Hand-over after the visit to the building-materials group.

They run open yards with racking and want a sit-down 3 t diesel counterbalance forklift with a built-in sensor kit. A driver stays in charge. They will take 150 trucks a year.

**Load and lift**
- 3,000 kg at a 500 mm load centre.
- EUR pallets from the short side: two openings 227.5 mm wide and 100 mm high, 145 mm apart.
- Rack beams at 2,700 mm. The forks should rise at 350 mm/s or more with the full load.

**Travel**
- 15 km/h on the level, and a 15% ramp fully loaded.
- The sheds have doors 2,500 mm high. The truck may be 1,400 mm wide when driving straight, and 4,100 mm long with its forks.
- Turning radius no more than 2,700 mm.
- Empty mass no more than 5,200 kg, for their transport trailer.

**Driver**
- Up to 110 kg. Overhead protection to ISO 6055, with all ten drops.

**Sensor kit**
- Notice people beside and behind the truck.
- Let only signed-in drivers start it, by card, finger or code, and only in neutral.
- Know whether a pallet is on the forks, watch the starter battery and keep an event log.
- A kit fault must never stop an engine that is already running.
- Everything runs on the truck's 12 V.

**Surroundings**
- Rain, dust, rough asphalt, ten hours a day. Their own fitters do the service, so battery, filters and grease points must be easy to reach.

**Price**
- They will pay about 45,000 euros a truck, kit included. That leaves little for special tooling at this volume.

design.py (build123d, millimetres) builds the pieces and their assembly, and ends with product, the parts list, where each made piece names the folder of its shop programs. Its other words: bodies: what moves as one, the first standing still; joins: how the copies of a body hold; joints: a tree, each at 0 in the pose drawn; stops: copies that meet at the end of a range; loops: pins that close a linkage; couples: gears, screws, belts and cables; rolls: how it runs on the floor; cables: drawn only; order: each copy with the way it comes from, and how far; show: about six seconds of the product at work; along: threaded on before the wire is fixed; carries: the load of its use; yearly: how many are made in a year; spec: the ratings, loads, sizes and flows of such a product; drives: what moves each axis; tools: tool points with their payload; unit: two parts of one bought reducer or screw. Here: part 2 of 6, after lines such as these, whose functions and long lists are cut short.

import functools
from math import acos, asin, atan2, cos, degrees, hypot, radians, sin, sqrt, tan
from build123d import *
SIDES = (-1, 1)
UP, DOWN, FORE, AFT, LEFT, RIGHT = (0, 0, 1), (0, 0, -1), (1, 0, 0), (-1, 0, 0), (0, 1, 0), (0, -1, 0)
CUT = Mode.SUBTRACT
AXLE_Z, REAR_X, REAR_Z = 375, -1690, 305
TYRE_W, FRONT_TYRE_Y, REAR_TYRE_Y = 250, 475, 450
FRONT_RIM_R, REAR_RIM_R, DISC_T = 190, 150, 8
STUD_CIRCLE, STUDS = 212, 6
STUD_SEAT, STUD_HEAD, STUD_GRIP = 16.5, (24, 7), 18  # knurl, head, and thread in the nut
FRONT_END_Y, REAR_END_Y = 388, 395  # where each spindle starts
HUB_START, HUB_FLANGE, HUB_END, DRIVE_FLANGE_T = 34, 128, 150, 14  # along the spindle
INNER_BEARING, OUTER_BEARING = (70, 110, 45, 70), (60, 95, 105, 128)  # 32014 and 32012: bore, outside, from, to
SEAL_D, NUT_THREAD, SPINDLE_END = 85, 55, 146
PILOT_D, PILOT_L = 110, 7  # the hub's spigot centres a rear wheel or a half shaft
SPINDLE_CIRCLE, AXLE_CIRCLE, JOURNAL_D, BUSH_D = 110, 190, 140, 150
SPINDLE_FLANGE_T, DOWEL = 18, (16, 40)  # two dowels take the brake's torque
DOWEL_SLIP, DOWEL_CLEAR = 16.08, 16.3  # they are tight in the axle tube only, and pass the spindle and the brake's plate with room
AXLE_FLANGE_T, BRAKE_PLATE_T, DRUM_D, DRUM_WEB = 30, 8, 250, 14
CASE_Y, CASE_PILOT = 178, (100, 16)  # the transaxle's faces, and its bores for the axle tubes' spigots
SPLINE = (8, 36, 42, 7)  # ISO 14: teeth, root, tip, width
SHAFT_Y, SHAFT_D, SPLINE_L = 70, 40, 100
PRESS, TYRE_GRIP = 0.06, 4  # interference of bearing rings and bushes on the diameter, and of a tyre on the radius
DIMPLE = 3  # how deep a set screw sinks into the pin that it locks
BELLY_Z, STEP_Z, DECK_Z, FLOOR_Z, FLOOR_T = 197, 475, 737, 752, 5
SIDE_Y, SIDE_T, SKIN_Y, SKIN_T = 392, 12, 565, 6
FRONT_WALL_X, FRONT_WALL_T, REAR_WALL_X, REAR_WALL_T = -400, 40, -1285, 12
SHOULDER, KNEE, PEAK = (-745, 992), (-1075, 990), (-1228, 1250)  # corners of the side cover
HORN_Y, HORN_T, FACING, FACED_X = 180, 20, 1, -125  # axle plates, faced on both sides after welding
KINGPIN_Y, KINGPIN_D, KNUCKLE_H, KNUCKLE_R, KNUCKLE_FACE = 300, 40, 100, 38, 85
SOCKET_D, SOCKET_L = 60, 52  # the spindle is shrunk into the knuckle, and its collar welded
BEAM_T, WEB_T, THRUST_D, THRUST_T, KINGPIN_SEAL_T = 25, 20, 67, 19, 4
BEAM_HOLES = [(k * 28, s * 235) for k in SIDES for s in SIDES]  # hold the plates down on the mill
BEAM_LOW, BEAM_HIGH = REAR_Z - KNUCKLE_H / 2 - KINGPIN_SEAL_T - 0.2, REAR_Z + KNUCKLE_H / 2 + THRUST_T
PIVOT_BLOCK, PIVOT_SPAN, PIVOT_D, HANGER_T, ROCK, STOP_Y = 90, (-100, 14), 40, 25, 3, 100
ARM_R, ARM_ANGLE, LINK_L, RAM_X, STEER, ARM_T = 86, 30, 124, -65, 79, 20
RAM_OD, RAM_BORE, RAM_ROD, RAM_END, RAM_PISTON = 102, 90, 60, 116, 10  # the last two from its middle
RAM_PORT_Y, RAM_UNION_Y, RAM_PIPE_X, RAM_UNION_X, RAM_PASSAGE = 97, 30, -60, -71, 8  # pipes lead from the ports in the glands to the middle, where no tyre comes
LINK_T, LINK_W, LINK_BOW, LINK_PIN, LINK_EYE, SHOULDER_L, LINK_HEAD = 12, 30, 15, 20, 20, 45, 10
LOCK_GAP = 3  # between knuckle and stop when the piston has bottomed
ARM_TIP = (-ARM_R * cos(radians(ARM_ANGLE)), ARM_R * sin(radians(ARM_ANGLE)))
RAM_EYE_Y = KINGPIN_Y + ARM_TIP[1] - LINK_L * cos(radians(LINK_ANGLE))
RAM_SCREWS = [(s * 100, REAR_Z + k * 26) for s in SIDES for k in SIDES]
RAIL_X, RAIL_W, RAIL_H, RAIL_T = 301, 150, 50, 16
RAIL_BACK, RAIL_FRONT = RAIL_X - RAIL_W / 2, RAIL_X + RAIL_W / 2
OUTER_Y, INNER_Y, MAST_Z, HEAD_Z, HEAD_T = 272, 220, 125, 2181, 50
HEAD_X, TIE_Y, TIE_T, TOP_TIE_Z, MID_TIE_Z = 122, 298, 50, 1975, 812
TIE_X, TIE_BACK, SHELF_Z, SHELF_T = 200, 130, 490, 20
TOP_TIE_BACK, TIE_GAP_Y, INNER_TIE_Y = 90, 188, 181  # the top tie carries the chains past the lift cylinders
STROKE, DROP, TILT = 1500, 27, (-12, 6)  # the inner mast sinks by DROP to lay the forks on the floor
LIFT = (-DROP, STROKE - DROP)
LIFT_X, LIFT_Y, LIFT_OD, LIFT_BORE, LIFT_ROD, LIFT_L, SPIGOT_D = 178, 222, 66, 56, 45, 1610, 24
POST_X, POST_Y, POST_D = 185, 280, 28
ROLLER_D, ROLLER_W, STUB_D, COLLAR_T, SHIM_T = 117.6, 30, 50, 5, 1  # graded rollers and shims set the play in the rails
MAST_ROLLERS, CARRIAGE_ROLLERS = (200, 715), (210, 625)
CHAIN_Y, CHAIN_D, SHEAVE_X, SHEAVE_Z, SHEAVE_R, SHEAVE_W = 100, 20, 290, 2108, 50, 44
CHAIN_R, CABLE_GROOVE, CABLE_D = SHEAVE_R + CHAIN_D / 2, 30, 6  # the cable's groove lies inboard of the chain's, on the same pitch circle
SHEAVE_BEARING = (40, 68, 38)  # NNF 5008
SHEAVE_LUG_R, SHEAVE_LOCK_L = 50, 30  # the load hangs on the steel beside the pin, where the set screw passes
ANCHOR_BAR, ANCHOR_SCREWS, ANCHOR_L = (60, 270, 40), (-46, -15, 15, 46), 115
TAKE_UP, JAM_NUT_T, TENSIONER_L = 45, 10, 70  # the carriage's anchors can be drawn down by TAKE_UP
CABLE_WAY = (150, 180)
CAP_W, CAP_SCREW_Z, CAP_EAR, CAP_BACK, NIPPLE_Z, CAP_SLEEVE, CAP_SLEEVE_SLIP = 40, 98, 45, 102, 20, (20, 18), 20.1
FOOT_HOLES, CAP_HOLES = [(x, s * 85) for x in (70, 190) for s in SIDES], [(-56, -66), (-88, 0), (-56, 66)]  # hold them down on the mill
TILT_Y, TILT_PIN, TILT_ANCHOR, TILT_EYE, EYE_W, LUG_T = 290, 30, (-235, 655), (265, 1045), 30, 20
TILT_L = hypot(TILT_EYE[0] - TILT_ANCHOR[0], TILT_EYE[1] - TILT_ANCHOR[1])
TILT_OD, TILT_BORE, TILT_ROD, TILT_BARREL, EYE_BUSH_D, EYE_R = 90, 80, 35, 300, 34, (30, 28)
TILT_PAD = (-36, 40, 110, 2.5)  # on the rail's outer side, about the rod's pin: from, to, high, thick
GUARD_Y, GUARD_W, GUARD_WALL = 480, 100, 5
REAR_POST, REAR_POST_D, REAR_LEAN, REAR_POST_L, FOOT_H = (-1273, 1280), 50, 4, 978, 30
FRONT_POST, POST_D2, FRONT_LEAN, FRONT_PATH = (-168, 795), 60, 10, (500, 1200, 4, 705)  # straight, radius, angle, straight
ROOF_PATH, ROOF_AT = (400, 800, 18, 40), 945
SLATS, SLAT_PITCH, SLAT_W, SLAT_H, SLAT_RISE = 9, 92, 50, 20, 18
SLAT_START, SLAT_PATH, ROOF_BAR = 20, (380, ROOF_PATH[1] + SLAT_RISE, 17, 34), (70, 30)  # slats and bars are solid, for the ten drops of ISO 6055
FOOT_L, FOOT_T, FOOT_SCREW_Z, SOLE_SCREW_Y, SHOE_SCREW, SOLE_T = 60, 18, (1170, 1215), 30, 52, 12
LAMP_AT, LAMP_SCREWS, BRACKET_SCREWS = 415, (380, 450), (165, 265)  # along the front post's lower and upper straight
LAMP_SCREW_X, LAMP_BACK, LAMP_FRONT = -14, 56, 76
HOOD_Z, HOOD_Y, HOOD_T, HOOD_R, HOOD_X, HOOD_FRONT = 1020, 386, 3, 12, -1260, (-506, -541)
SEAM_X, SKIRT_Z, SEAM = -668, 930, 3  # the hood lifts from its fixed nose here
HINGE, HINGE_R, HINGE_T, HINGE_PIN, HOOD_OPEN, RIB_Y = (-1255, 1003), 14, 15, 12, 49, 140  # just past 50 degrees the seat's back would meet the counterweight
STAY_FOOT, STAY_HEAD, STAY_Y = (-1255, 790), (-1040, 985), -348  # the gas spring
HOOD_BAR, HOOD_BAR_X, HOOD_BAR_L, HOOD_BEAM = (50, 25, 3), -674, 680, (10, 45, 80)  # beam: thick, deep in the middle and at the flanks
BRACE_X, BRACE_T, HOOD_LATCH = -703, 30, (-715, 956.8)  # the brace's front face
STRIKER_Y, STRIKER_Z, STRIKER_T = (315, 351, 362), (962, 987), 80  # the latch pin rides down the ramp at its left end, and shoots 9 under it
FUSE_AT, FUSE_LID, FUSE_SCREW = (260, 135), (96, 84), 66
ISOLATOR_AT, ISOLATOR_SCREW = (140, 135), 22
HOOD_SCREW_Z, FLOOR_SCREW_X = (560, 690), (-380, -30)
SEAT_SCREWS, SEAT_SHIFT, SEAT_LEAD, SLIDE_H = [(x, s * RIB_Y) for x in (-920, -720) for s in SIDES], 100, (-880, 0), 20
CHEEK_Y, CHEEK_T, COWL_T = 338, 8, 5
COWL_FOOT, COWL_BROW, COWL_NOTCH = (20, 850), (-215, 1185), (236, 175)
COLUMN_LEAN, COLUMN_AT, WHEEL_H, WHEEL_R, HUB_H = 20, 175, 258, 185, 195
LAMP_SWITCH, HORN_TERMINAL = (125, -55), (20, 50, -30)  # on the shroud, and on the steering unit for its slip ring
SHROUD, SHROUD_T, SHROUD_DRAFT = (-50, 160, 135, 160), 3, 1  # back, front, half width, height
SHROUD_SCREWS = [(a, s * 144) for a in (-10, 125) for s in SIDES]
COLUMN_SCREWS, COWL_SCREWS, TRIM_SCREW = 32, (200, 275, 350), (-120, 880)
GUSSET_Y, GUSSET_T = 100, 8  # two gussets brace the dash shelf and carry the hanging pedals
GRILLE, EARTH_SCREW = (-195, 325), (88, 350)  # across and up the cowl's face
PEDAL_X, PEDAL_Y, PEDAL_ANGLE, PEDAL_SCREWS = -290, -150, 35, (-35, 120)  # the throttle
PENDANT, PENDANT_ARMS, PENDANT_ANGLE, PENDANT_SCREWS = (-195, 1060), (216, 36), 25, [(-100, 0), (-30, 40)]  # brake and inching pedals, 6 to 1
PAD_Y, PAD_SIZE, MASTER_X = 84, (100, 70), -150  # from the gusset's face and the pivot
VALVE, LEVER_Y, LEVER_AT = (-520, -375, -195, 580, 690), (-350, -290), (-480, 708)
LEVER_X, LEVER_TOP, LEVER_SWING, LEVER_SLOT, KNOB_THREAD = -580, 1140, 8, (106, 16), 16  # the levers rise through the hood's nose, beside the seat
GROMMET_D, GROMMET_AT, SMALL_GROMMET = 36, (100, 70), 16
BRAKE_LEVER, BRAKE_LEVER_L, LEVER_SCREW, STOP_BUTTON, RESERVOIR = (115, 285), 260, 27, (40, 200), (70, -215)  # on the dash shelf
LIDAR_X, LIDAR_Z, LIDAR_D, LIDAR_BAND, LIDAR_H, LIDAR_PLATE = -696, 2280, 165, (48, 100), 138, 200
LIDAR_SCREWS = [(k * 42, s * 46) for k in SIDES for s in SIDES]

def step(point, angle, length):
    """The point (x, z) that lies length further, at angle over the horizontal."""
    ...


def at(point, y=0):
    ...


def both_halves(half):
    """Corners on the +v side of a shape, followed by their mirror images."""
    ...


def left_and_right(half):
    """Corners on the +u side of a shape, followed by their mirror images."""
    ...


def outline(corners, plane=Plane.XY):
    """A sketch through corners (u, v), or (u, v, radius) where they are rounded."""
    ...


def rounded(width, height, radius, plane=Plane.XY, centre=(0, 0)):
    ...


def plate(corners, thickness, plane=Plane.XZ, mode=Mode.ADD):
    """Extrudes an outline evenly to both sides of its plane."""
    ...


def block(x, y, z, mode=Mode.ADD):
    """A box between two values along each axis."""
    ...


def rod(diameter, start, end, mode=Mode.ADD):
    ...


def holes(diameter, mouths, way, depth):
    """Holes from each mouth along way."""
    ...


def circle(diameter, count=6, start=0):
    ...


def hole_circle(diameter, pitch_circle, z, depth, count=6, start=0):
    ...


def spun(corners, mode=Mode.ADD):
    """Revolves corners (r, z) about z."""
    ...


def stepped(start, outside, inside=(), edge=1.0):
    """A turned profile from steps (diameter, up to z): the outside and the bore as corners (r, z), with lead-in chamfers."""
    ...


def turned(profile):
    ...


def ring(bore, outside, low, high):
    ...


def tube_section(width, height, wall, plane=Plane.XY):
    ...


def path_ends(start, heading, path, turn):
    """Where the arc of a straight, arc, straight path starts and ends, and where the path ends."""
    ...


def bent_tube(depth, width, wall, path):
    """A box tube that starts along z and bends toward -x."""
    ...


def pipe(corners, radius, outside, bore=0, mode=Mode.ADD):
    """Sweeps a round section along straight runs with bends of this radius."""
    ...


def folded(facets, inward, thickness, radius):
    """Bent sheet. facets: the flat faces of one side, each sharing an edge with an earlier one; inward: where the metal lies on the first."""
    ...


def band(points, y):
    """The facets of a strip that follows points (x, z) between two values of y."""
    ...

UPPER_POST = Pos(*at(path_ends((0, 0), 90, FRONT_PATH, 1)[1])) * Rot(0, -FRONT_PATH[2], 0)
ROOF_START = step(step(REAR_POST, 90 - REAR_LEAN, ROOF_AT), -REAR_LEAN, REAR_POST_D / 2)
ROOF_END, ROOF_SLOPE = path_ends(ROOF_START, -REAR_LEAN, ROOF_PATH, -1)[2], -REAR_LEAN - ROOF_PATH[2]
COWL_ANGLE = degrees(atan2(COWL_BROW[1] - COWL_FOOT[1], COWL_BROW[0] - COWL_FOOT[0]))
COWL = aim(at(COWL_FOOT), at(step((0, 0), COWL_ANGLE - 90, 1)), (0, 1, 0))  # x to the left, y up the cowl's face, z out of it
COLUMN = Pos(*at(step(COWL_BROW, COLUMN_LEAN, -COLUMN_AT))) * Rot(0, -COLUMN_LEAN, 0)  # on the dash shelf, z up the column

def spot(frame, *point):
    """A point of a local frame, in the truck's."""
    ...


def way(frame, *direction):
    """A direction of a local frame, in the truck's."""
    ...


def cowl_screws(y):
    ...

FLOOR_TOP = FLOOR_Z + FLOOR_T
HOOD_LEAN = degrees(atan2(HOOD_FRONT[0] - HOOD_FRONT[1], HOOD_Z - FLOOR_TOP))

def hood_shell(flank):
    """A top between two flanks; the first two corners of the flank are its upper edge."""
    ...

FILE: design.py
def make_hood_nose():
    with BuildPart() as part:
        add(hood_shell([(SEAM_X + SEAM, HOOD_Z), (HOOD_FRONT[0], HOOD_Z), (HOOD_FRONT[1], FLOOR_TOP), (FRONT_WALL_X - 1, FLOOR_TOP), (FRONT_WALL_X - 1, STEP_Z + 2),
                        (-600, STEP_Z + 2), (-780, SKIRT_Z - SEAM), (SEAM_X - 10 + SEAM, SKIRT_Z - SEAM)]))
        holes(9, [(FRONT_WALL_X - FRONT_WALL_T / 2, -HOOD_Y, z) for z in HOOD_SCREW_Z], LEFT, 2 * HOOD_Y)
        for y in LEVER_Y:
            extrude(rounded(*LEVER_SLOT, 6, Plane.XY.offset(HOOD_Z), (LEVER_X, y)), -HOOD_T, mode=CUT)
    return part.part


def make_hood_front():
    height = (HOOD_Z - HOOD_T - FLOOR_TOP) / cos(radians(HOOD_LEAN)) - 1
    with BuildPart() as part:
        extrude(outline(left_and_right([(HOOD_Y - HOOD_T, 0.2), (HOOD_Y - HOOD_T, height, HOOD_R)]), Plane.YZ.offset(-3.2)), HOOD_T, dir=AFT)
        extrude(rounded(FUSE_LID[0] + 1, FUSE_LID[1] + 1, 4, Plane.YZ, FUSE_AT), -10, mode=CUT)
        holes(5.5, [(0, FUSE_AT[0] + s * FUSE_SCREW, FUSE_AT[1]) for s in SIDES], AFT, 10)
        holes(25, [(0, *ISOLATOR_AT)], AFT, 10)
        holes(5.5, [(0, ISOLATOR_AT[0] + s * ISOLATOR_SCREW, ISOLATOR_AT[1]) for s in SIDES], AFT, 10)
    return part.part


def make_hood_bar():
    """Under the seam: the hood, and the driver's weight, rest on it.."""
    with BuildPart() as part:
        extrude(tube_section(*HOOD_BAR), HOOD_BAR_L / 2, both=True)
    return part.part


def make_hood_beam():
    """Backs the hood bar, and takes its load and the latch's into both flanks of the nose.."""
    (thickness, middle, deep), half = HOOD_BEAM, HOOD_Y - HOOD_T
    with BuildPart() as part:
        plate(left_and_right([(half - 130, -middle, 40), (half - 85, -deep, 20), (half, -deep), (half, 0, HOOD_R + 0.5)]), thickness, Plane.YZ)
    return part.part


def make_striker():
    (start, ramp, nose), (low, high) = STRIKER_Y, STRIKER_Z
    with BuildPart() as part:
        plate([(start, low), (nose, low), (nose, low + 2), (ramp, high), (start, high)], STRIKER_T, Plane.YZ)
    return part.part


def make_hood_rib():
    """Carries a seat slide, and ends in the hinge's eye.."""
    with BuildPart() as part:
        plate(both_halves([(-HINGE_R, HINGE_R, HINGE_R - 1), (BRACE_X - BRACE_T - HINGE[0], HINGE_R)]), HINGE_T)
        holes(HINGE_PIN + 0.2, [(0, -HINGE_T / 2, 0)], LEFT, HINGE_T)
        holes(9, [(SEAT_SCREWS[0][0] - HINGE[0], 0, HINGE_R)], DOWN, 2 * HINGE_R)
    return part.part


def make_hood_brace():
    """Across both ribs' front ends to the left skirt: it ties the seat, and the belted driver, to the latch.."""
    right, left = -RIB_Y - HINGE_T, HOOD_Y - HOOD_T
    with BuildPart() as part:
        plate([(right, -HINGE_R), (left, -HINGE_R), (left, HINGE_R, HOOD_R + 0.5), (right, HINGE_R)], BRACE_T, Plane.YZ)
        holes(9, [(x - BRACE_X + BRACE_T / 2, y, HINGE_R) for x, y in SEAT_SCREWS[2:]], DOWN, 2 * HINGE_R)
    return part.part


def make_hinge_lug():
    wall = REAR_WALL_X + REAR_WALL_T - HINGE[0]
    with BuildPart() as part:
        plate([(wall, -17), (12, -12, 10), (12, 12, 11), (-6, 12, 10), (wall, -1)], HINGE_T)
        holes(10, [(0, -HINGE_T / 2, 0)], LEFT, HINGE_T)
    return part.part


def make_latch_boss():
    """Hangs from the hood's brace, inside the skirt.."""
    with BuildPart() as part:
        extrude(outline(left_and_right([(14, -14, 4), (14, HINGE[1] - HINGE_R - HOOD_LATCH[1])])), HINGE_T, dir=UP)
        Hole(8)
    return part.part


def make_spring_lug():
    with BuildPart() as part:
        plate(left_and_right([(12, -14, 10), (35, HOOD_Z - HOOD_T - STAY_HEAD[1])]), HINGE_T)
        holes(10, [(0, -HINGE_T / 2, 0)], LEFT, HINGE_T)
    return part.part


def pedal_screws():
    return [(PEDAL_X + dx, PEDAL_Y) for dx in PEDAL_SCREWS]


def make_floor_plate():
    half, nose = HOOD_Y - HOOD_T - 1, COWL_FOOT[0] - COWL_T - 1
    with BuildPart() as part:
        extrude(outline(both_halves([(HOOD_FRONT[1] - 15, half), (-255, half, 8), (-255, COWL_NOTCH[0], 15), (nose, COWL_NOTCH[0]), (nose, 95), (nose - 55, 95, 10)])), FLOOR_T, dir=(0, 0, 1))
        holes(9, [(x, s * (HORN_Y + HORN_T / 2), 0) for x in FLOOR_SCREW_X for s in SIDES], (0, 0, 1), FLOOR_T)
        holes(6.6, [(x, y, 0) for x, y in pedal_screws()], (0, 0, 1), FLOOR_T)
        holes(20, [(PEDAL_X + 65, PEDAL_Y + 12, 0)], (0, 0, 1), FLOOR_T)
    return part.part


def make_cowl():
    (narrow, notch), full = COWL_NOTCH, CHEEK_Y
    up = lambda length: step(COWL_FOOT, COWL_ANGLE, length)
    back = lambda length: step(COWL_BROW, COLUMN_LEAN, -length)
    pairs = lambda rows: [*(at(p, y) for p, y in rows), *(at(p, -y) for p, y in rows[::-1])]
    face = pairs([(COWL_FOOT, narrow), (up(notch - 20), narrow), (up(notch - 20), full - 20), (up(notch), full - 20), (up(notch), full), (COWL_BROW, full)])
    shelf = pairs([(COWL_BROW, full), (back(110), full - 8), (back(130), 250), (back(COLUMN_AT - SHROUD[0] + 10), SHROUD[2] + 10)])
    ears = [[at(p, s * full) for p in (up(notch), COWL_BROW, step(up(380), COWL_ANGLE + 90, 45), step(up(notch), COWL_ANGLE + 90, 45))] for s in SIDES]
    with BuildPart() as part:
        add(folded([face, shelf, *ears, *band([COWL_FOOT, (COWL_FOOT[0], FLOOR_Z)], (-narrow, narrow))], (-1, 0, 0), COWL_T, 5))
        holes(9, cowl_screws(-full), (0, 1, 0), 2 * full)
        extrude(rounded(90, 76, 4, Plane(COWL), GRILLE), -COWL_T, mode=CUT)
        holes(6.6, [spot(COWL, GRILLE[0] + s * 66, GRILLE[1], 0) for s in SIDES], way(COWL, 0, 0, -1), COWL_T)
        holes(5, [spot(COWL, *EARTH_SCREW, 0)], way(COWL, *DOWN), COWL_T)
        column_screws = [(k * COLUMN_SCREWS, s * COLUMN_SCREWS) for k in SIDES for s in SIDES]
        lever_screws = [(BRAKE_LEVER[0], BRAKE_LEVER[1] + s * LEVER_SCREW) for s in SIDES]
        for diameter, places in ((48, [(0, 0)]), (11, column_screws), (5, SHROUD_SCREWS), (9, lever_screws), (GROMMET_D, [GROMMET_AT]), (16, [BRAKE_LEVER]), (22.5, [STOP_BUTTON]), (40.2, [RESERVOIR])):
            holes(diameter, [spot(COLUMN, a, y, 0) for a, y in places], way(COLUMN, 0, 0, -1), COWL_T)
    return part.part


def make_cowl_gusset():
    """Ties the dash shelf to the cowl's face, down to its foot.."""
    shelf = [spot(COLUMN, a, 0, -COWL_T)[::2] for a in (SHROUD[0], COLUMN_AT - 20)]
    face = [spot(COWL, 0, up, out)[::2] for up, out in ((388, -COWL_T), (15, -COWL_T), (15, -30))]
    x, z = PENDANT
    with BuildPart() as part:
        plate([*shelf, *face, (x + 55, z - 45, 60), (x - 120, z - 20, 40), (shelf[0][0], shelf[0][1] - 20)], GUSSET_T)
        holes(9, [(x + u, -GUSSET_T, z + v) for u, v in PENDANT_SCREWS], LEFT, 2 * GUSSET_T)
        holes(16, [(x + MASTER_X + 12, -GUSSET_T, z + PENDANT_ARMS[1])], LEFT, 2 * GUSSET_T)  # for the brake fluid's hose
    return part.part


def make_horn_grille():
    with BuildPart() as part:
        with BuildSketch():
            RectangleRounded(152, 88, 4)
            with GridLocations(13, 13, 7, 6):
                Circle(3.5, mode=CUT)
            with GridLocations(132, 1, 2, 1):
                Circle(3.3, mode=CUT)
        extrude(amount=-1)
    return part.part


def shroud_body(inset):
    back, front, half, height = SHROUD
    with BuildPart() as part:
        extrude(rounded(front - back - 2 * inset, 2 * (half - inset), 16 - inset, centre=((back + front) / 2, 0)), height - inset, taper=SHROUD_DRAFT)
        fillet(part.edges().group_by(Axis.Z)[-1], 10 - inset)
    return part.part


def make_column_shroud():
    height = SHROUD[3]
    with BuildPart() as part:
        add(shroud_body(0))
        for a, y in SHROUD_SCREWS:
            extrude(rounded(24, 32, 6, centre=(a, y * (1 - 6 / abs(y)))), SHROUD_T, taper=SHROUD_DRAFT)
        add(shroud_body(SHROUD_T), mode=CUT)
        holes(5.5, [(a, y, 0) for a, y in SHROUD_SCREWS], (0, 0, 1), SHROUD_T)
        holes(48, [(0, 0, height)], (0, 0, -1), SHROUD_T)
        holes(22.4, [(80, -85, height)], (0, 0, -1), SHROUD_T)  # key switch
        block((62, 138), (-5, 105), (height - SHROUD_T, height), CUT)  # instruments
        with Locations((*LAMP_SWITCH, height)):
            Box(19.2, 13, 2 * SHROUD_T, mode=CUT)
    return part.part


# ---------------------------------------------------------------- overhead guard

def make_rear_post():
    with BuildPart() as part:
        extrude(tube_section(REAR_POST_D, GUARD_W, GUARD_WALL, Plane.XY.offset(-10)), REAR_POST_L + 10)
        split(bisect_by=Plane(Rot(0, -REAR_LEAN, 0)), keep=Keep.TOP)
    return part.part


def make_post_foot():
    with BuildPart() as part:
        outer, wall = -GUARD_W / 2 - 10, GUARD_Y - SIDE_Y
        plate([(outer, 0), (wall, 0), (wall, -100), (wall + FOOT_T, -100), (wall + FOOT_T, FOOT_H, 20), (outer, FOOT_H, 6)], FOOT_L, Plane.YZ)
        holes(8, [(-FOOT_L / 2, wall, 0)], FORE, FOOT_L)  # clears the frame's edge
        holes(13.5, [(0, wall + FOOT_T, z - PEAK[1]) for z in FOOT_SCREW_Z], RIGHT, FOOT_T)
    return part.part


def make_front_post():
    with BuildPart() as part:
        add(bent_tube(POST_D2, GUARD_W, GUARD_WALL, FRONT_PATH))
        for s in SIDES:
            holes(5, [(LAMP_SCREW_X, s * GUARD_W / 2, z) for z in LAMP_SCREWS] + [spot(UPPER_POST, 0, s * GUARD_W / 2, z) for z in BRACKET_SCREWS], (0, -s, 0), GUARD_WALL)
    return part.part


def make_post_sole():
    with BuildPart() as part:
        extrude(outline(both_halves([(-SHOE_SCREW - 20, GUARD_W / 2 + 5, 6), (POST_D2 / 2 + 5, GUARD_W / 2 + 5, 6)])), SOLE_T, dir=(0, 0, -1))
        holes(13.5, [(-SHOE_SCREW, s * SOLE_SCREW_Y, 0) for s in SIDES], (0, 0, -1), SOLE_T)
    return part.part


def make_roof_rail():
    return bent_tube(POST_D2, GUARD_W, GUARD_WALL, ROOF_PATH)


ROOF_BAR_L = 2 * GUARD_Y - GUARD_W


def make_roof_slat():
    a, b, c = path_ends((0, 0), 90, SLAT_PATH, 1)
    with BuildPart() as part:
        with BuildLine(Plane.XZ) as line:
            Line((0, 0), a)
            RadiusArc(a, b, -SLAT_PATH[1])
            Line(b, c)
        with BuildSketch():
            Rectangle(SLAT_H, SLAT_W)
        sweep(path=line.wire())
    return part.part


def make_roof_bar():
    with BuildPart() as part:
        Box(*ROOF_BAR, ROOF_BAR_L)
    return part.part


def make_guard_corner():
    lean = 90 + FRONT_LEAN + FRONT_PATH[2]
    post_end = path_ends(FRONT_POST, 90 + FRONT_LEAN, FRONT_PATH, 1)[2]
    rail_out, rail_in = (step(ROOF_END, ROOF_SLOPE + 90, s * POST_D2 / 2) for s in (1, -1))
    post_out, post_in = (step(post_end, lean - 90, s * POST_D2 / 2) for s in (1, -1))
    def meeting(a, b):
        run = ((b[0] - a[0]) * sin(radians(lean)) - (b[1] - a[1]) * cos(radians(lean))) / sin(radians(lean - ROOF_SLOPE))
        return step(a, ROOF_SLOPE, run)
    with BuildPart() as part:
        plate([rail_in, rail_out, (*meeting(rail_out, post_out), 30), post_out, post_in, (*meeting(rail_in, post_in), 15)], GUARD_W)
    return part.part


def make_grab_handle():
    with BuildPart() as part:
        add(folded(band([(0, 0), (-40, 22), (-40, 168), (0, 190)], (-15, 15)), (1, 0, 1), 5, 8))
    return part.part


def make_lidar_post():
    centre = step(path_ends(ROOF_START, -REAR_LEAN, ROOF_PATH, -1)[0], -90 - REAR_LEAN, ROOF_PATH[1])
    with BuildPart() as part:
        block((LIDAR_X - 45, LIDAR_X + 45), (-10, 10), (LIDAR_Z - 120, LIDAR_Z - 5))
        holes(2 * SLAT_PATH[1] + SLAT_H, [at(centre, -20)], (0, 1, 0), 40)
    return part.part


def make_lidar_plate():
    with BuildPart() as part:
        extrude(rounded(LIDAR_PLATE, LIDAR_PLATE, 6), -5)
        holes(6.6, [(x, y, 0) for x, y in LIDAR_SCREWS], (0, 0, -1), 5)
        holes(24, [(0, -46, 0)], (0, 0, -1), 5)  # for the M12 plug
    return part.part


# ---------------------------------------------------------------- drive axle and wheel ends inside the wheels

AXLE_TUBE_Y = HORN_Y + HORN_T - FACING
AXLE_TUBE_L, BUSH_L = FRONT_END_Y - BRAKE_PLATE_T - AXLE_TUBE_Y, CAP_W + 4
AXLE_TUBE = stepped(CASE_Y - CASE_PILOT[1] + 2 - AXLE_TUBE_Y, [(CASE_PILOT[0] - 0.08, 0), (230, AXLE_FLANGE_T), (JOURNAL_D + 0.1, AXLE_FLANGE_T + BUSH_L), (JOURNAL_D - 2, AXLE_TUBE_L)], [(66, AXLE_TUBE_L - 20), (70, AXLE_TUBE_L)])
SPINDLE_STEPS = [(SEAL_D, INNER_BEARING[2]), (INNER_BEARING[0] - 0.02, INNER_BEARING[3] + 4), (OUTER_BEARING[0] - 0.02, OUTER_BEARING[3] - 6), (NUT_THREAD, SPINDLE_END)]
FRONT_SPINDLE = stepped(-14, [(69.95, 0), (JOURNAL_D, SPINDLE_FLANGE_T), *SPINDLE_STEPS], [(SPLINE[2] + 2, SPINDLE_END)])
SPINDLE_DOWELS = circle(SPINDLE_CIRCLE, 2)
SPINDLE_SCREWS = [point for k, point in enumerate(circle(SPINDLE_CIRCLE, 12)) if k % 6]
COLLAR_Z = KINGPIN_Y + KNUCKLE_FACE - REAR_END_Y
REAR_SPINDLE = stepped(COLLAR_Z - SOCKET_L + 2, [(SOCKET_D + PRESS, COLLAR_Z), *SPINDLE_STEPS])
PILOT_END = HUB_END + PILOT_L
HUB = stepped(HUB_START, [(135, HUB_FLANGE), (250, HUB_END), (PILOT_D, PILOT_END)],  # the shoulders of 100 and 86 clear the cages, and leave each cup a rim to be driven out by
              [(INNER_BEARING[1] - PRESS, INNER_BEARING[3]), (100, OUTER_BEARING[2] - 8), (86, OUTER_BEARING[2]), (OUTER_BEARING[1] - PRESS, PILOT_END)])
DRUM = stepped(6, [(DRUM_D + 20, HUB_FLANGE)], [(DRUM_D, HUB_FLANGE - DRUM_WEB), (135.2, HUB_FLANGE)])
DISC_Z = HUB_END + DRIVE_FLANGE_T
MAST_BUSH = stepped(0, [(BUSH_D + 12, 2.5), (BUSH_D - 0.3, BUSH_L)], [(JOURNAL_D, BUSH_L)], 0.5)  # the flange takes the mast's side thrust


def spindle_holes(screw, pin, z, screw_depth, dowel_depth):
    """For the ten screws and two dowels that hold a spindle and its brake."""
    holes(screw, [(x, y, z) for x, y in SPINDLE_SCREWS], DOWN, screw_depth)
    holes(pin, [(x, y, z) for x, y in SPINDLE_DOWELS], DOWN, dowel_depth)

def make_axle_tube():
    with BuildPart() as part:
        turned(AXLE_TUBE)
        hole_circle(17.5, AXLE_CIRCLE, AXLE_FLANGE_T, AXLE_FLANGE_T)
        hole_circle(26, AXLE_CIRCLE, AXLE_FLANGE_T, 17)
        spindle_holes(14, DOWEL[0], AXLE_TUBE_L, 38, 20)
    return part.part


def make_front_spindle():
    with BuildPart() as part:
        turned(FRONT_SPINDLE)
        spindle_holes(15.5, DOWEL_SLIP, SPINDLE_FLANGE_T, SPINDLE_FLANGE_T, SPINDLE_FLANGE_T)
    return part.part


def make_rear_spindle():
    with BuildPart() as part:
        turned(REAR_SPINDLE)
    return part.part


def make_hub():
    with BuildPart() as part:
        turned(HUB)
        hole_circle(STUD_SEAT, STUD_CIRCLE, HUB_END, HUB_END - HUB_FLANGE, STUDS)
        hole_circle(13.5, STUD_CIRCLE, HUB_END, HUB_END - HUB_FLANGE, STUDS, 30)
    return part.part


def make_brake_drum():
    with BuildPart() as part:
        turned(DRUM)
        hole_circle(12, STUD_CIRCLE, HUB_FLANGE, DRUM_WEB, STUDS, 30)
        hole_circle(STUD_HEAD[0] + 1, STUD_CIRCLE, HUB_FLANGE, DRUM_WEB, STUDS)
    return part.part


def spline(play=0.0):
    """The corners of the ISO 14 straight-sided spline."""
    teeth, root, tip, width = SPLINE
    side = width / 2 + play
    low, high = (sqrt((d / 2 + play) ** 2 - side ** 2) for d in (root, tip))
    corners = []
    for k in range(teeth):
        angle = 360 * k / teeth
        corners += [step(step((0, 0), angle, r), angle + 90, v) for r, v in ((low, -side), (high, -side), (high, side), (low, side))]
    return corners


def make_mast_bush():
    with BuildPart() as part:
        turned(MAST_BUSH)
    return part.part


def make_half_shaft():
    """One forging with its flange, whose boss centres the wheel."""
    start, recess, r = SHAFT_Y - FRONT_END_Y, PILOT_END + 0.5, PILOT_D / 2 + 0.05
    with BuildPart() as part:
        spun([(0, start + SPLINE_L), (SHAFT_D / 2, start + SPLINE_L), (SHAFT_D / 2, recess, 8), (r, recess), (r, HUB_END), (125, HUB_END), (125, DISC_Z), (60, DISC_Z), (60, DISC_Z + 14, 2),
              (38, DISC_Z + 14), (38, DISC_Z + 48, 20), (0, DISC_Z + 48)])
        extrude(outline(spline(), Plane.XY.offset(start)), SPLINE_L, dir=UP)
        hole_circle(17.5, STUD_CIRCLE, DISC_Z, DRIVE_FLANGE_T, STUDS)
        hole_circle(13.5, STUD_CIRCLE, DISC_Z, DRIVE_FLANGE_T, STUDS, 30)
    return part.part


def taper_ring(bearing, cup):
    bore, outside, low, high = bearing
    wide, narrow = outside / 2 - 4, outside / 2 - 9
    race = [(wide, low), (narrow, high)] if bearing is INNER_BEARING else [(narrow, low), (wide, high)]
    with BuildPart() as part:
        spun([*race, (outside / 2, high), (outside / 2, low)] if cup else [*((r - 0.05, z) for r, z in race), (bore / 2, high), (bore / 2, low)])
    return part.part


def make_lock_nut():
    with BuildPart() as part:
        add(ring(NUT_THREAD, 75, OUTER_BEARING[3], OUTER_BEARING[3] + 11))
        with Locations((0, 0, OUTER_BEARING[3])), PolarLocations(37.5, 4):
            Box(6, 7, 30, mode=CUT)
    return part.part


def make_drum_brake():
    """Backing plate, two lined shoes, wheel cylinder and adjuster."""
    with BuildPart() as part:
        add(ring(DRUM_D - 36, DRUM_D - 0.8, 24, 100))
        block((-30, 30), (-DRUM_D, DRUM_D), (0, 110), CUT)
        add(ring(70.2, DRUM_D + 28, -BRAKE_PLATE_T, 0))
        add(ring(DRUM_D - 70, DRUM_D - 30, 58, 66))
        for s in SIDES:
            rod(34, (-40, s * 100, 62), (40, s * 100, 62))
            block((-20, 20), (s * 86, s * 114), (0, 62))
        spindle_holes(15.5, DOWEL_CLEAR, 0, BRAKE_PLATE_T, BRAKE_PLATE_T)
    return part.part


def tyre(radius, rim, lugs, depth, centre, shoulder=0):
    """shoulder: how far the grooves run on down the flank."""
    half = TYRE_W / 2
    with BuildPart() as part:
        flank = [(rim, half - 36), (rim + 10, half - 36), (rim + 10, half - 26), (rim + 46, half, 60), (radius - 50, half, 110), (radius, half - 26, 22)]
        spun([(r, centre + z, *f) for r, z, *f in both_halves(flank)])
        for s in SIDES:
            groove = [(-4, 14), (14, 50), (2, 80), (10, half), (28, half), (18, 80), (29, 50), (8, 14)]
            with Locations((0, 0, centre)), PolarLocations(radius - depth, lugs, start_angle=180 / lugs * (s > 0) + 3):
                add(extrude(outline([(u * radius / 375 - 10, s * v) for u, v in groove], Plane.YZ), 30, dir=(1, 0, 0), mode=Mode.PRIVATE), mode=CUT)
                if shoulder:
                    notch = outline([(1, s * (half - 32)), (1, s * (half + 1)), (-shoulder, s * (half + 1))], Plane.XZ.offset(-1))
                    add(extrude(notch, 14, dir=LEFT, mode=Mode.PRIVATE), mode=CUT)
        add(ring(2 * radius - 12, 2 * radius + 10, centre - 4, centre + 4), mode=CUT)
    return part.part


def rim(radius, centre, disc, pilot):
    half = TYRE_W / 2 - 36
    with BuildPart() as part:
        lip = [(radius, half), (radius + 10, half), (radius + 10, half + 14, 5), (radius - 7, half + 14, 5)]
        spun([(r, centre + z, *f) for r, z, *f in both_halves(lip)])
        add(ring(pilot, 2 * radius - 10, disc, disc + DISC_T))
        hole_circle(17.5, STUD_CIRCLE, disc + DISC_T, DISC_T, STUDS)
    return part.part


def make_front_tyre():
    return tyre(AXLE_Z, FRONT_RIM_R - TYRE_GRIP, 28, 18, FRONT_TYRE_Y - FRONT_END_Y, 30)


def make_rear_tyre():
    return tyre(REAR_Z, REAR_RIM_R - TYRE_GRIP, 24, 7, REAR_TYRE_Y - REAR_END_Y)


def make_front_rim():
    with BuildPart() as part:
        add(rim(FRONT_RIM_R, FRONT_TYRE_Y - FRONT_END_Y, DISC_Z, 120.4))
        spun([(158, DISC_Z + 4), (166, DISC_Z + 20, 4), (186, DISC_Z + 20), (186, DISC_Z + 4)])
        hole_circle(26, STUD_CIRCLE, DISC_Z + DISC_T, DISC_T, STUDS, 30)
    return part.part


def make_rear_rim():
    return rim(REAR_RIM_R, REAR_TYRE_Y - REAR_END_Y, HUB_END, PILOT_D + 0.4)


def make_grease_cap():
    """Pressed into the hub's spigot, 0.14 tight, up to its bead."""
    r, z = OUTER_BEARING[1] / 2 + 0.04, PILOT_END
    with BuildPart() as part:
        spun([(r - 2, z - 12), (r, z - 12), (r, z), (r + 3, z), (r + 3, z + 2), (29.5, z + 2), (27, z + 38, 10), (0, z + 38), (0, z + 36), (25, z + 36, 8), (27.5, z), (r - 2, z)])
    return part.part


# ---------------------------------------------------------------- steer axle

KINGPIN_L = BEAM_HIGH - BEAM_LOW + 2 * BEAM_T
KNUCKLE_BORE, GREASE_WAY = 50 - PRESS, 85
KINGPIN = stepped(0, [(KINGPIN_D - 0.02, KINGPIN_L)])
PIVOT_PIN_L = PIVOT_SPAN[1] - PIVOT_SPAN[0] + 2 * HANGER_T + 4
PIVOT_PIN = stepped(-PIVOT_PIN_L, [(PIVOT_D - 0.05, 0), (49, 8)])
PIVOT_BUSH = stepped(0, [(48 + PRESS, 40)], [(PIVOT_D + 0.1, 40)], 0.5)  # pressing it in closes the bore by 0.05
LINK_BUSH = stepped(0, [(25 + PRESS, LINK_T)], [(LINK_PIN + 0.1, LINK_T)], 0.5)


def kingpin_angle(stroke):
    """How far the left knuckle has turned its spindle forward when the rod is this far to the left."""
    x, y = RAM_X, RAM_EYE_Y + stroke - KINGPIN_Y
    reach = hypot(x, y)
    return 180 - ARM_ANGLE - degrees(atan2(y, x)) % 360 + degrees(acos((ARM_R ** 2 + reach ** 2 - LINK_L ** 2) / (2 * ARM_R * reach)))


LOCKS = (kingpin_angle(STEER), -kingpin_angle(-STEER))  # the inner wheel's 78 degrees and the outer one's 55


def make_beam_plate():
    end = KINGPIN_Y + 42
    with BuildPart() as part:
        extrude(outline(both_halves([(70, 50), (42, 190), (42, end, 40), (-42, end, 40), (-42, 205, 30), (-130, 115, 10)])), BEAM_T, dir=(0, 0, 1))
        holes(KINGPIN_D, [(0, s * KINGPIN_Y, 0) for s in SIDES], (0, 0, 1), BEAM_T)
        holes(6.6, [(x, y, 0) for x, y in BEAM_HOLES], UP, BEAM_T)
        holes(10, [(42, s * KINGPIN_Y, BEAM_T / 2) for s in SIDES], (-1, 0, 0), 42)
    return part.part


def make_beam_web():
    with BuildPart() as part:
        plate(left_and_right([(KINGPIN_Y - 46, BEAM_LOW), (KINGPIN_Y - 46, BEAM_HIGH)]), WEB_T, Plane.YZ)
        holes(17.5, [(-WEB_T / 2, y, z) for y, z in RAM_SCREWS], (1, 0, 0), WEB_T)
    return part.part


def make_pivot_block():
    with BuildPart() as part:
        extrude(outline(left_and_right([(PIVOT_BLOCK / 2, -PIVOT_BLOCK / 2), (PIVOT_BLOCK / 2, PIVOT_BLOCK / 2)]), Plane.XY.offset(PIVOT_SPAN[0])), PIVOT_SPAN[1] - PIVOT_SPAN[0], dir=(0, 0, 1))
        holes(48, [(0, 0, PIVOT_SPAN[0])], (0, 0, 1), PIVOT_SPAN[1] - PIVOT_SPAN[0])
        holes(10, [(PIVOT_BLOCK / 2, 0, sum(PIVOT_SPAN) / 2)], (-1, 0, 0), PIVOT_BLOCK / 2)  # grease enters between the bushes
    return part.part


def knuckle_blank():
    """The left knuckle's block about its kingpin; the right one is turned over."""
    with BuildPart() as part:
        with BuildSketch():
            Circle(KNUCKLE_R)
            Rectangle(2 * KNUCKLE_R, KNUCKLE_FACE, align=(Align.CENTER, Align.MIN))
        extrude(amount=KNUCKLE_H / 2, both=True)
    return part.part


def make_knuckle():
    with BuildPart() as part:
        add(knuckle_blank())
        Hole(KNUCKLE_BORE / 2)
        holes(SOCKET_D, [(0, KNUCKLE_FACE, 0)], RIGHT, SOCKET_L)
    return part.part


def make_lock_stop():
    """On the beam's web, about the left kingpin. At full lock the piston bottoms first, so that the links carry no oil pressure; this stop takes a kerb's blow."""
    on_flank = lambda length: step(step((0, 0), -LOCKS[0], KNUCKLE_R + LOCK_GAP), 90 - LOCKS[0], length)
    with BuildPart() as part:
        plate([(WEB_T / 2, -50), (on_flank(40)[0], -50), on_flank(45), on_flank(78), (on_flank(78)[0], -50), (WEB_T / 2 + 15, -140), (WEB_T / 2, -140)], ARM_T, Plane.XY)
    return part.part


def make_steering_arm():
    x, y = ARM_TIP
    with BuildPart() as part:
        plate([(-KNUCKLE_R, 0), (-KNUCKLE_R, KNUCKLE_FACE - 10), (x - 22, y + 22, 20), (x - 22, y - 22, 22)], ARM_T, Plane.XY)
        holes(LINK_PIN, [(x, y, ARM_T / 2)], (0, 0, -1), ARM_T)
    return part.part


def make_steering_link():
    """Bowed, to pass the knuckle at full lock. One lies over the arm and one under it."""
    with BuildPart() as part:
        with BuildSketch():
            SlotArc(ThreePointArc((0, 0), (-LINK_BOW, LINK_L / 2), (0, LINK_L), mode=Mode.PRIVATE), LINK_W)
            with Locations((0, 0), (0, LINK_L)):
                Circle(LINK_EYE)
        extrude(amount=LINK_T / 2, both=True)
        with Locations((0, 0), (0, LINK_L)):
            Hole(12.5)
    return part.part


def round_piece(profile):
    with BuildPart() as part:
        turned(profile)
    return part.part


def locked_pin(profile, diameter, screw, heights):
    """A pin with a dimple toward +x for each set screw."""
    with BuildPart() as part:
        turned(profile)
        holes(screw + 0.5, [(diameter / 2, 0, z) for z in heights], AFT, DIMPLE)
    return part.part


def make_kingpin():
    with BuildPart() as part:
        add(locked_pin(KINGPIN, KINGPIN_D, 10, (BEAM_T / 2, KINGPIN_L - BEAM_T / 2)))
        holes(10, [(0, 0, KINGPIN_L)], DOWN, 10)
        holes(9, [(0, 0, KINGPIN_L)], DOWN, GREASE_WAY)  # grease runs down and out between the needle bearings
        holes(4, [(KINGPIN_D / 2, 0, KINGPIN_L - GREASE_WAY + 5)], AFT, KINGPIN_D / 2)
    return part.part


def make_pivot_pin():
    return locked_pin(PIVOT_PIN, PIVOT_D, 12, (-HANGER_T / 2, HANGER_T / 2 + 2 - PIVOT_PIN_L))


NIPPLE_THREAD, NIPPLE_HEAD = [(0, -5.5), (5, -5.5), (5, 0)], [(2.2, 3), (2.2, 6), (3.25, 7.5), (3.25, 8.5), (2, 10.5), (0, 10.5)]
NIPPLE_KNEE, NIPPLE_ANGLE, NIPPLE_NECK = 9, 45, 5


def make_grease_nipple():
    with BuildPart() as part:
        spun([*NIPPLE_THREAD, *NIPPLE_HEAD])
        extrude(outline(circle(12.7)), 3, dir=UP)
    return part.part


def make_angled_nipple():
    """On a tilt rod's eye. Its head leans toward +x, so that a grease gun passes the bracket.."""
    with BuildPart() as head:
        spun([(0, -NIPPLE_NECK), (3.5, -NIPPLE_NECK), (3.5, 1), *NIPPLE_HEAD])
    with BuildPart() as part:
        spun([*NIPPLE_THREAD, (5, NIPPLE_KNEE + 4, 4), (0, NIPPLE_KNEE + 4)])
        extrude(outline(circle(12.7)), 5, dir=UP)
        add(Pos(0, 0, NIPPLE_KNEE) * Rot(0, NIPPLE_ANGLE, 0) * Pos(0, 0, NIPPLE_NECK) * head.part)
    return part.part


def make_pivot_bush():
    return round_piece(PIVOT_BUSH)


def make_link_bush():
    return round_piece(LINK_BUSH)


def make_steering_cylinder():
    """Each port is drilled through a gland into the bore's end face, beyond the piston's travel."""
    room, mouth = STEER + RAM_PISTON, -(RAM_BORE + RAM_ROD) / 4
    with BuildPart() as part:
        rod(RAM_OD, (0, -RAM_END, 0), (0, RAM_END, 0))
        for s in SIDES:
            block((0, -RAM_X - WEB_T / 2), (s * (RAM_END - 31), s * (RAM_END - 1)), (-44, 44))
            for y in (RAM_UNION_Y, RAM_PORT_Y):
                block((RAM_UNION_X, -RAM_BORE / 2), (s * y - 11, s * y + 11), (-11, 11))
            rod(RAM_PASSAGE + 4, (RAM_PIPE_X, s * RAM_UNION_Y, 0), (RAM_PIPE_X, s * RAM_PORT_Y, 0))
        rod(RAM_BORE, (0, -room, 0), (0, room, 0), CUT)
        rod(RAM_ROD + 0.1, (0, -RAM_END, 0), (0, RAM_END, 0), CUT)
        for s in SIDES:
            passage = [(RAM_UNION_X, RAM_UNION_Y), (RAM_PIPE_X, RAM_UNION_Y), (RAM_PIPE_X, RAM_PORT_Y), (mouth, RAM_PORT_Y), (mouth, room - 1)]
            pipe([(x, s * y, 0) for x, y in passage], 5, RAM_PASSAGE, mode=CUT)
        holes(16, [(-RAM_X - WEB_T / 2, y, z - REAR_Z) for y, z in RAM_SCREWS], (-1, 0, 0), 23)
    return part.part


def make_steering_rod():
    shoulder = RAM_EYE_Y - LINK_EYE - 3
    with BuildPart() as part:
        rod(RAM_ROD, (0, -shoulder, 0), (0, shoulder, 0))
        rod(RAM_BORE - 0.1, (0, -RAM_PISTON, 0), (0, RAM_PISTON, 0))
        extrude(rounded(2 * LINK_EYE + 4, 2 * (RAM_EYE_Y + LINK_EYE + 2), LINK_EYE), ARM_T / 2, both=True)
        holes(LINK_PIN, [(0, s * RAM_EYE_Y, ARM_T / 2) for s in SIDES], (0, 0, -1), ARM_T)
    return part.part


def make_link_screw():
    """Grease runs from the nipple in its head to both links' bushes."""
    half = SHOULDER_L / 2
    with BuildPart() as part:
        turned(stepped(-half - 24, [(16, -half), (LINK_PIN - 0.03, half)], edge=0.3))
        extrude(outline(circle(FLATS[20] / cos(radians(30))), Plane.XY.offset(half)), LINK_HEAD, dir=UP)
        holes(10, [(0, 0, half + LINK_HEAD)], DOWN, 7)
        holes(4, [(0, 0, half + LINK_HEAD)], DOWN, LINK_HEAD + SHOULDER_L - 4)
        holes(3, [(LINK_PIN / 2, 0, k * (ARM_T + LINK_T) / 2) for k in SIDES], AFT, LINK_PIN / 2)
    return part.part


# ---------------------------------------------------------------- mast

INNER_Z = MAST_Z + DROP
OUTER_RAIL_L, INNER_RAIL_L = HEAD_Z + HEAD_T - MAST_Z, HEAD_Z - INNER_Z
STUB = stepped(-15, [(30, 0), (62, COLLAR_T - SHIM_T), (STUB_D + PRESS, COLLAR_T + ROLLER_W)], edge=0.5)
SHEAVE_D, SHEAVE_BACK, BEARING_BACK = 2 * CHAIN_R + 16, -CABLE_GROOVE - 8, SHEAVE_W / 2 - SHEAVE_BEARING[2]
SHEAVE_GROOVES = [(2 * CHAIN_R - CABLE_D, -CABLE_GROOVE - 4, -CABLE_GROOVE + 4), (2 * SHEAVE_R, -18, 18)]
SHEAVE = stepped(SHEAVE_BACK, [*(one for d, start, end in SHEAVE_GROOVES for one in ((SHEAVE_D, start), (d, end))), (SHEAVE_D, SHEAVE_W / 2)],
                 [(60, BEARING_BACK + 0.5), (SHEAVE_BEARING[1] - PRESS / 2, SHEAVE_W / 2)], 0.5)
SHEAVE_SPACER = stepped(SHEAVE_BACK, [(49, BEARING_BACK)], [(SHEAVE_BEARING[0] + 0.2, BEARING_BACK)], 0.5)
SHEAVE_LUG_T, SHEAVE_GAP = 12, SHIM_T + 0.1
SHEAVE_LUG_Y = (CHAIN_Y + SHEAVE_BACK - SHEAVE_GAP - SHEAVE_LUG_T / 2, CHAIN_Y + SHEAVE_W / 2 + SHEAVE_GAP + SHEAVE_LUG_T / 2)
SHEAVE_PIN_L = SHEAVE_LUG_Y[1] - SHEAVE_LUG_Y[0] + SHEAVE_LUG_T + 1
SHEAVE_PIN = stepped(-SHEAVE_PIN_L, [(SHEAVE_BEARING[0] - 0.01, 0), (49, 4)])
TILT_PIN_L = EYE_W + 2 * LUG_T + 2
ANCHOR_PIN = stepped(-TILT_PIN_L, [(TILT_PIN - 0.05, 0), (39, 6)])  # both tilt pins are hardened and ground
BRACKET_T, BRACKET_H = 15, 80
EYE_PIN_L = TILT_Y + EYE_W / 2 + 1 + BRACKET_T - OUTER_Y + RAIL_T - 1
EYE_PIN = stepped(-EYE_PIN_L, [(TILT_PIN - 0.05, 0), (34, 5)])


def rail(length):
    """A channel along z, with its back on y = 0 and its flanges toward +y."""
    with BuildPart() as part:
        extrude(outline(left_and_right([(RAIL_W / 2, 0), (RAIL_W / 2, RAIL_H), (RAIL_W / 2 - RAIL_T, RAIL_H), (RAIL_W / 2 - RAIL_T, RAIL_T)])), length, dir=(0, 0, 1))
    return part.part


def outer_rail(side):
    with BuildPart() as part:
        add(rail(OUTER_RAIL_L))
        holes(TILT_PIN + 0.5, [(side * (RAIL_X - TILT_EYE[0]), 0, TILT_EYE[1] - MAST_Z)], (0, 1, 0), RAIL_T)
    return part.part


def make_right_outer_rail():
    return outer_rail(-1)


def make_left_outer_rail():
    return outer_rail(1)


def make_inner_rail():
    with BuildPart() as part:
        add(rail(INNER_RAIL_L))
        holes(30.5, [(0, 0, z - INNER_Z) for z in MAST_ROLLERS], (0, 1, 0), RAIL_T)
    return part.part


def sleeve_seats(direction, diameter):
    """A dowel sleeve round each screw locates a cap on its foot."""
    holes(diameter, [(0, 0, s * CAP_SCREW_Z) for s in SIDES], direction, CAP_SLEEVE[1] / 2 + 0.5)


def mast_foot(stock=0.0):
    """About the axle; stock: left on the seat and the joint face for the mill."""
    top, low = SHELF_Z - AXLE_Z, MAST_Z + 10 - AXLE_Z
    with BuildPart() as part:
        plate([(-stock, top), (RAIL_BACK, top), (RAIL_BACK, low), (160, low), (110, -top, 40), (-stock, -top)], CAP_W)
        holes(BUSH_D - 2 * stock, [(0, -CAP_W, 0)], (0, 1, 0), 2 * CAP_W)
        if not stock:
            holes(16, [(0, 0, s * CAP_SCREW_Z) for s in SIDES], FORE, 44)
            sleeve_seats(FORE, CAP_SLEEVE[0])
            holes(6.6, [at(p, -CAP_W / 2) for p in FOOT_HOLES], LEFT, CAP_W)
    return part.part


def make_mast_foot():
    return mast_foot()


def mast_cap(stock=0.0):
    top = SHELF_Z - AXLE_Z
    with BuildPart() as part:
        plate(both_halves([(stock, top), (-CAP_EAR, top), (-CAP_EAR, CAP_SCREW_Z - 14), (-66, CAP_SCREW_Z - 14, 10), (-CAP_BACK, 45, 40)]), CAP_W)
        holes(BUSH_D - 2 * stock, [(0, -CAP_W, 0)], (0, 1, 0), 2 * CAP_W)
        if not stock:
            holes(17.5, [(0, 0, s * CAP_SCREW_Z) for s in SIDES], AFT, CAP_EAR)
            sleeve_seats(AFT, CAP_SLEEVE_SLIP)
            holes(6.6, [at(p, -CAP_W / 2) for p in CAP_HOLES], LEFT, CAP_W)
            holes(10, [(-CAP_BACK, 0, NIPPLE_Z)], FORE, CAP_BACK - BUSH_D / 4)
    return part.part


def make_mast_cap():
    return mast_cap()


def tie(thickness, back, wrap, hole):
    """A crossmember behind the outer rails, closed all round the lift cylinders. It leaves room for the inner mast, and wraps round the rails as far as wrap."""
    notch = [(RAIL_BACK, OUTER_Y), (RAIL_BACK, INNER_Y + 2), (RAIL_BACK - 5, INNER_Y + 2), (RAIL_BACK - 5, TIE_GAP_Y), (TIE_X, TIE_GAP_Y)]
    flank = [(back, 250, 15), (back + 40, TIE_Y + 2, 8), (wrap, TIE_Y + 2), (wrap, OUTER_Y)] if wrap else [(back, OUTER_Y + 10, 15), (RAIL_BACK, OUTER_Y + 10)]
    with BuildPart() as part:
        extrude(outline(both_halves([*flank, *notch[not wrap:]])), thickness, dir=(0, 0, 1))
        holes(hole, [(LIFT_X, s * LIFT_Y, 0) for s in SIDES], (0, 0, 1), thickness)
        if wrap:
            holes(8, [(RAIL_BACK, s * OUTER_Y, 0) for s in SIDES], (0, 0, 1), thickness)  # clears the rail's corner
    return part.part


def make_cylinder_shelf():
    with BuildPart() as part:
        add(tie(SHELF_T, TIE_BACK, None, SPIGOT_D + 0.5))
        holes(8, [(TIE_BACK, s * LIFT_Y, SHELF_T / 2) for s in SIDES], (1, 0, 0), LIFT_X - TIE_BACK)
    return part.part


def make_middle_tie():
    with BuildPart() as part:
        add(tie(TIE_T, TIE_BACK, RAIL_FRONT - 10, LIFT_OD + 1))
        holes(14, [(CABLE_WAY[0], -CABLE_WAY[1], 0)], UP, TIE_T)
    return part.part


def make_top_tie():
    with BuildPart() as part:
        add(tie(TIE_T, TOP_TIE_BACK, RAIL_X + 3, LIFT_OD + 1))
        holes(16, [(TIE_X, y, ANCHOR_BAR[2] / 2) for y in ANCHOR_SCREWS], AFT, 40)
    return part.part


def make_anchor_bar():
    depth, length, height = ANCHOR_BAR
    with BuildPart() as part:
        block((0, depth), (-length / 2, length / 2), (0, height))
        holes(22, [(SHEAVE_X - CHAIN_R - TIE_X, s * CHAIN_Y, 0) for s in SIDES], UP, height)
        holes(17.5, [(depth, y, height / 2) for y in ANCHOR_SCREWS], AFT, depth)
        holes(26, [(depth, y, height / 2) for y in ANCHOR_SCREWS], AFT, 20)
        holes(16, [(SHEAVE_X - CHAIN_R - TIE_X, CABLE_GROOVE - CHAIN_Y, 0)], UP, height)
    return part.part


def make_cable_tensioner():
    """Grips the pallet sensor's cable, and pulls it down over the sheave.."""
    with BuildPart() as part:
        spun([(4, 12), (8, 12), (8, 0), (10, 0), (10, -TENSIONER_L, 2), (4, -TENSIONER_L)])
    return part.part


def make_tilt_bracket():
    """About the rod's pin, on the left rail's back."""
    outside = TILT_Y + EYE_W / 2 + 1 - OUTER_Y
    with BuildPart() as part:
        plate([(42, 0), (72, 0), (72, outside + BRACKET_T, 5), (-32, outside + BRACKET_T), (-32, outside), (42, outside, 4)], BRACKET_H, Plane.XY)
        holes(TILT_PIN + 0.5, [(0, outside, 0)], (0, 1, 0), BRACKET_T)
        for s in SIDES:
            holes(8, [(0, outside + BRACKET_T / 2, s * BRACKET_H / 2)], (0, 0, -s), BRACKET_H / 2)
    return part.part


def make_tilt_pad():
    """Keeps the tilt rod's eye against its bracket, and the rod clear of the lift cylinder."""
    back, front, height, thickness = TILT_PAD
    with BuildPart() as part:
        extrude(rounded(front - back, height, 5, centre=((back + front) / 2, 0)), thickness)
        Hole(TILT_PIN / 2 + 0.5)
    return part.part


def make_mast_head():
    with BuildPart() as part:
        slot = [(RAIL_FRONT - 10, OUTER_Y + 3), (RAIL_BACK - 3, OUTER_Y + 3), (RAIL_BACK - 3, INNER_Y - 1), (RAIL_FRONT, INNER_Y - 1)]  # the outer rail passes through it
        extrude(outline(both_halves([(HEAD_X, TIE_Y + 2, 4), (RAIL_FRONT - 10, TIE_Y + 2), *slot, (RAIL_FRONT, INNER_Y - RAIL_H), (RAIL_FRONT - 12, INNER_Y - RAIL_H)])), HEAD_T, dir=(0, 0, 1))
        holes(POST_D + 4, [(POST_X, s * POST_Y, 0) for s in SIDES], UP, DROP)  # the lowered mast stands on the rest posts
        holes(SPIGOT_D + 0.5, [(LIFT_X, s * LIFT_Y, 0) for s in SIDES], (0, 0, 1), 30)
        holes(8, [(HEAD_X, s * LIFT_Y, 14) for s in SIDES], (1, 0, 0), LIFT_X - HEAD_X)
    return part.part


REST_POST_L = HEAD_Z - TOP_TIE_Z - TIE_T


def make_rest_post():
    with BuildPart() as part:
        rod(POST_D, (0, 0, 0), (0, 0, REST_POST_L))
    return part.part


def make_inner_tie():
    with BuildPart() as part:
        block((-20, 0), (-INNER_TIE_Y, INNER_TIE_Y), (0, 110))
    return part.part


def make_sheave_lug():
    with BuildPart() as part:
        plate(left_and_right([(SHEAVE_LUG_R, -SHEAVE_LUG_R, 45), (SHEAVE_LUG_R, HEAD_Z - SHEAVE_Z)]), SHEAVE_LUG_T)
        holes(SHEAVE_BEARING[0] + 0.5, [(0, -SHEAVE_LUG_T / 2, 0)], (0, 1, 0), SHEAVE_LUG_T)
        holes(6, [(SHEAVE_LUG_R, 0, 0)], (-1, 0, 0), SHEAVE_LUG_R)
    return part.part


def make_roller_stub():
    return round_piece(STUB)


def roller_ring(outer):
    """One ring of the sheave's bearing; the rollers stand on the inner one."""
    bore, outside, width = SHEAVE_BEARING
    race = lambda end: [(25, end), (25, 4), (30, 4), (30, width - 4), (25, width - 4), (25, width - end)]
    with BuildPart() as part:
        spun([*((r + 0.05, z + 0.05 * (z > width / 2) - 0.05 * (z < width / 2)) for r, z in race(0.55)), (outside / 2, width - 0.5), (outside / 2, 0.5)] if outer else [*race(0), (bore / 2, width), (bore / 2, 0)])
    return part.part


def make_sheave():
    return round_piece(SHEAVE)


def make_sheave_pin():
    return locked_pin(SHEAVE_PIN, SHEAVE_BEARING[0], 6, [SHEAVE_LUG_Y[0] - y - SHEAVE_LUG_T / 2 for y in SHEAVE_LUG_Y])


def make_sheave_spacer():
    return round_piece(SHEAVE_SPACER)


def make_anchor_pin():
    return locked_pin(ANCHOR_PIN, TILT_PIN, 8, (-LUG_T / 2, LUG_T / 2 - TILT_PIN_L))


def make_eye_pin():
    return locked_pin(EYE_PIN, TILT_PIN, 8, (-BRACKET_T / 2,))


def make_lift_barrel():
    with BuildPart() as part:
        r, bore = LIFT_OD / 2, LIFT_BORE / 2
        spun([(0, -18), (SPIGOT_D / 2, -18), (SPIGOT_D / 2, 0), (r, 0), (r, LIFT_L), (LIFT_ROD / 2 + 0.05, LIFT_L), (LIFT_ROD / 2 + 0.05, LIFT_L - 35), (bore, LIFT_L - 35), (bore, 45), (0, 45)])
        add(ring(SPIGOT_D - 2 * DIMPLE, SPIGOT_D, -SHELF_T / 2 - 4.5, -SHELF_T / 2 + 4.5), mode=CUT)
    return part.part


def make_lift_rod():
    top = HEAD_Z - SHELF_Z - SHELF_T
    with BuildPart() as part:
        foot, piston = 48 + DROP, LIFT_L - 35 - LIFT[1]
        spun([(0, foot), (LIFT_BORE / 2 - 0.05, foot), (LIFT_BORE / 2 - 0.05, piston), (LIFT_ROD / 2, piston), (LIFT_ROD / 2, top), (SPIGOT_D / 2, top), (SPIGOT_D / 2, top + 26), (0, top + 26)])
        add(ring(SPIGOT_D - 2 * DIMPLE, SPIGOT_D, top + 9.5, top + 18.5), mode=CUT)
    return part.part


def tilt_length(angle):
    x, z = TILT_EYE[0], TILT_EYE[1] - AXLE_Z
    eye = step((0, AXLE_Z), degrees(atan2(z, x)) - angle, hypot(x, z))
    return hypot(eye[0] - TILT_ANCHOR[0], eye[1] - TILT_ANCHOR[1])


TILT_STROKE = [tilt_length(angle) - TILT_L for angle in TILT]
TILT_PISTON = (85 - TILT_STROKE[0], TILT_BARREL - 45 - TILT_STROKE[1])


def greased_eye(x, end):
    """The bore for an eye's bush at x, and the way to it from the nipple at end."""
    holes(EYE_BUSH_D, [(x, -EYE_W, 0)], LEFT, 2 * EYE_W)
    for diameter, depth in ((10, 6), (4, abs(end - x))):
        holes(diameter, [(end, 0, 0)], (x - end, 0, 0), depth)


def make_eye_bush():
    with BuildPart() as part:
        add(ring(TILT_PIN + 0.03, EYE_BUSH_D + PRESS, -EYE_W / 2, EYE_W / 2))
        rod(4, (-EYE_BUSH_D, 0, 0), (EYE_BUSH_D, 0, 0), CUT)
    return part.part


def make_tilt_barrel():
    with BuildPart() as part:
        rod(TILT_OD, (68, 0, 0), (TILT_BARREL, 0, 0))
        plate(both_halves([(70, EYE_R[0]), (-EYE_R[0], EYE_R[0], 22)]), EYE_W)
        block((110, 160), (-20, 20), (-82, -40))  # lock valve
        rod(TILT_BORE, (85, 0, 0), (TILT_BARREL - 45, 0, 0), CUT)
        rod(TILT_ROD + 0.1, (85, 0, 0), (TILT_BARREL, 0, 0), CUT)
        greased_eye(0, -EYE_R[0])
    return part.part
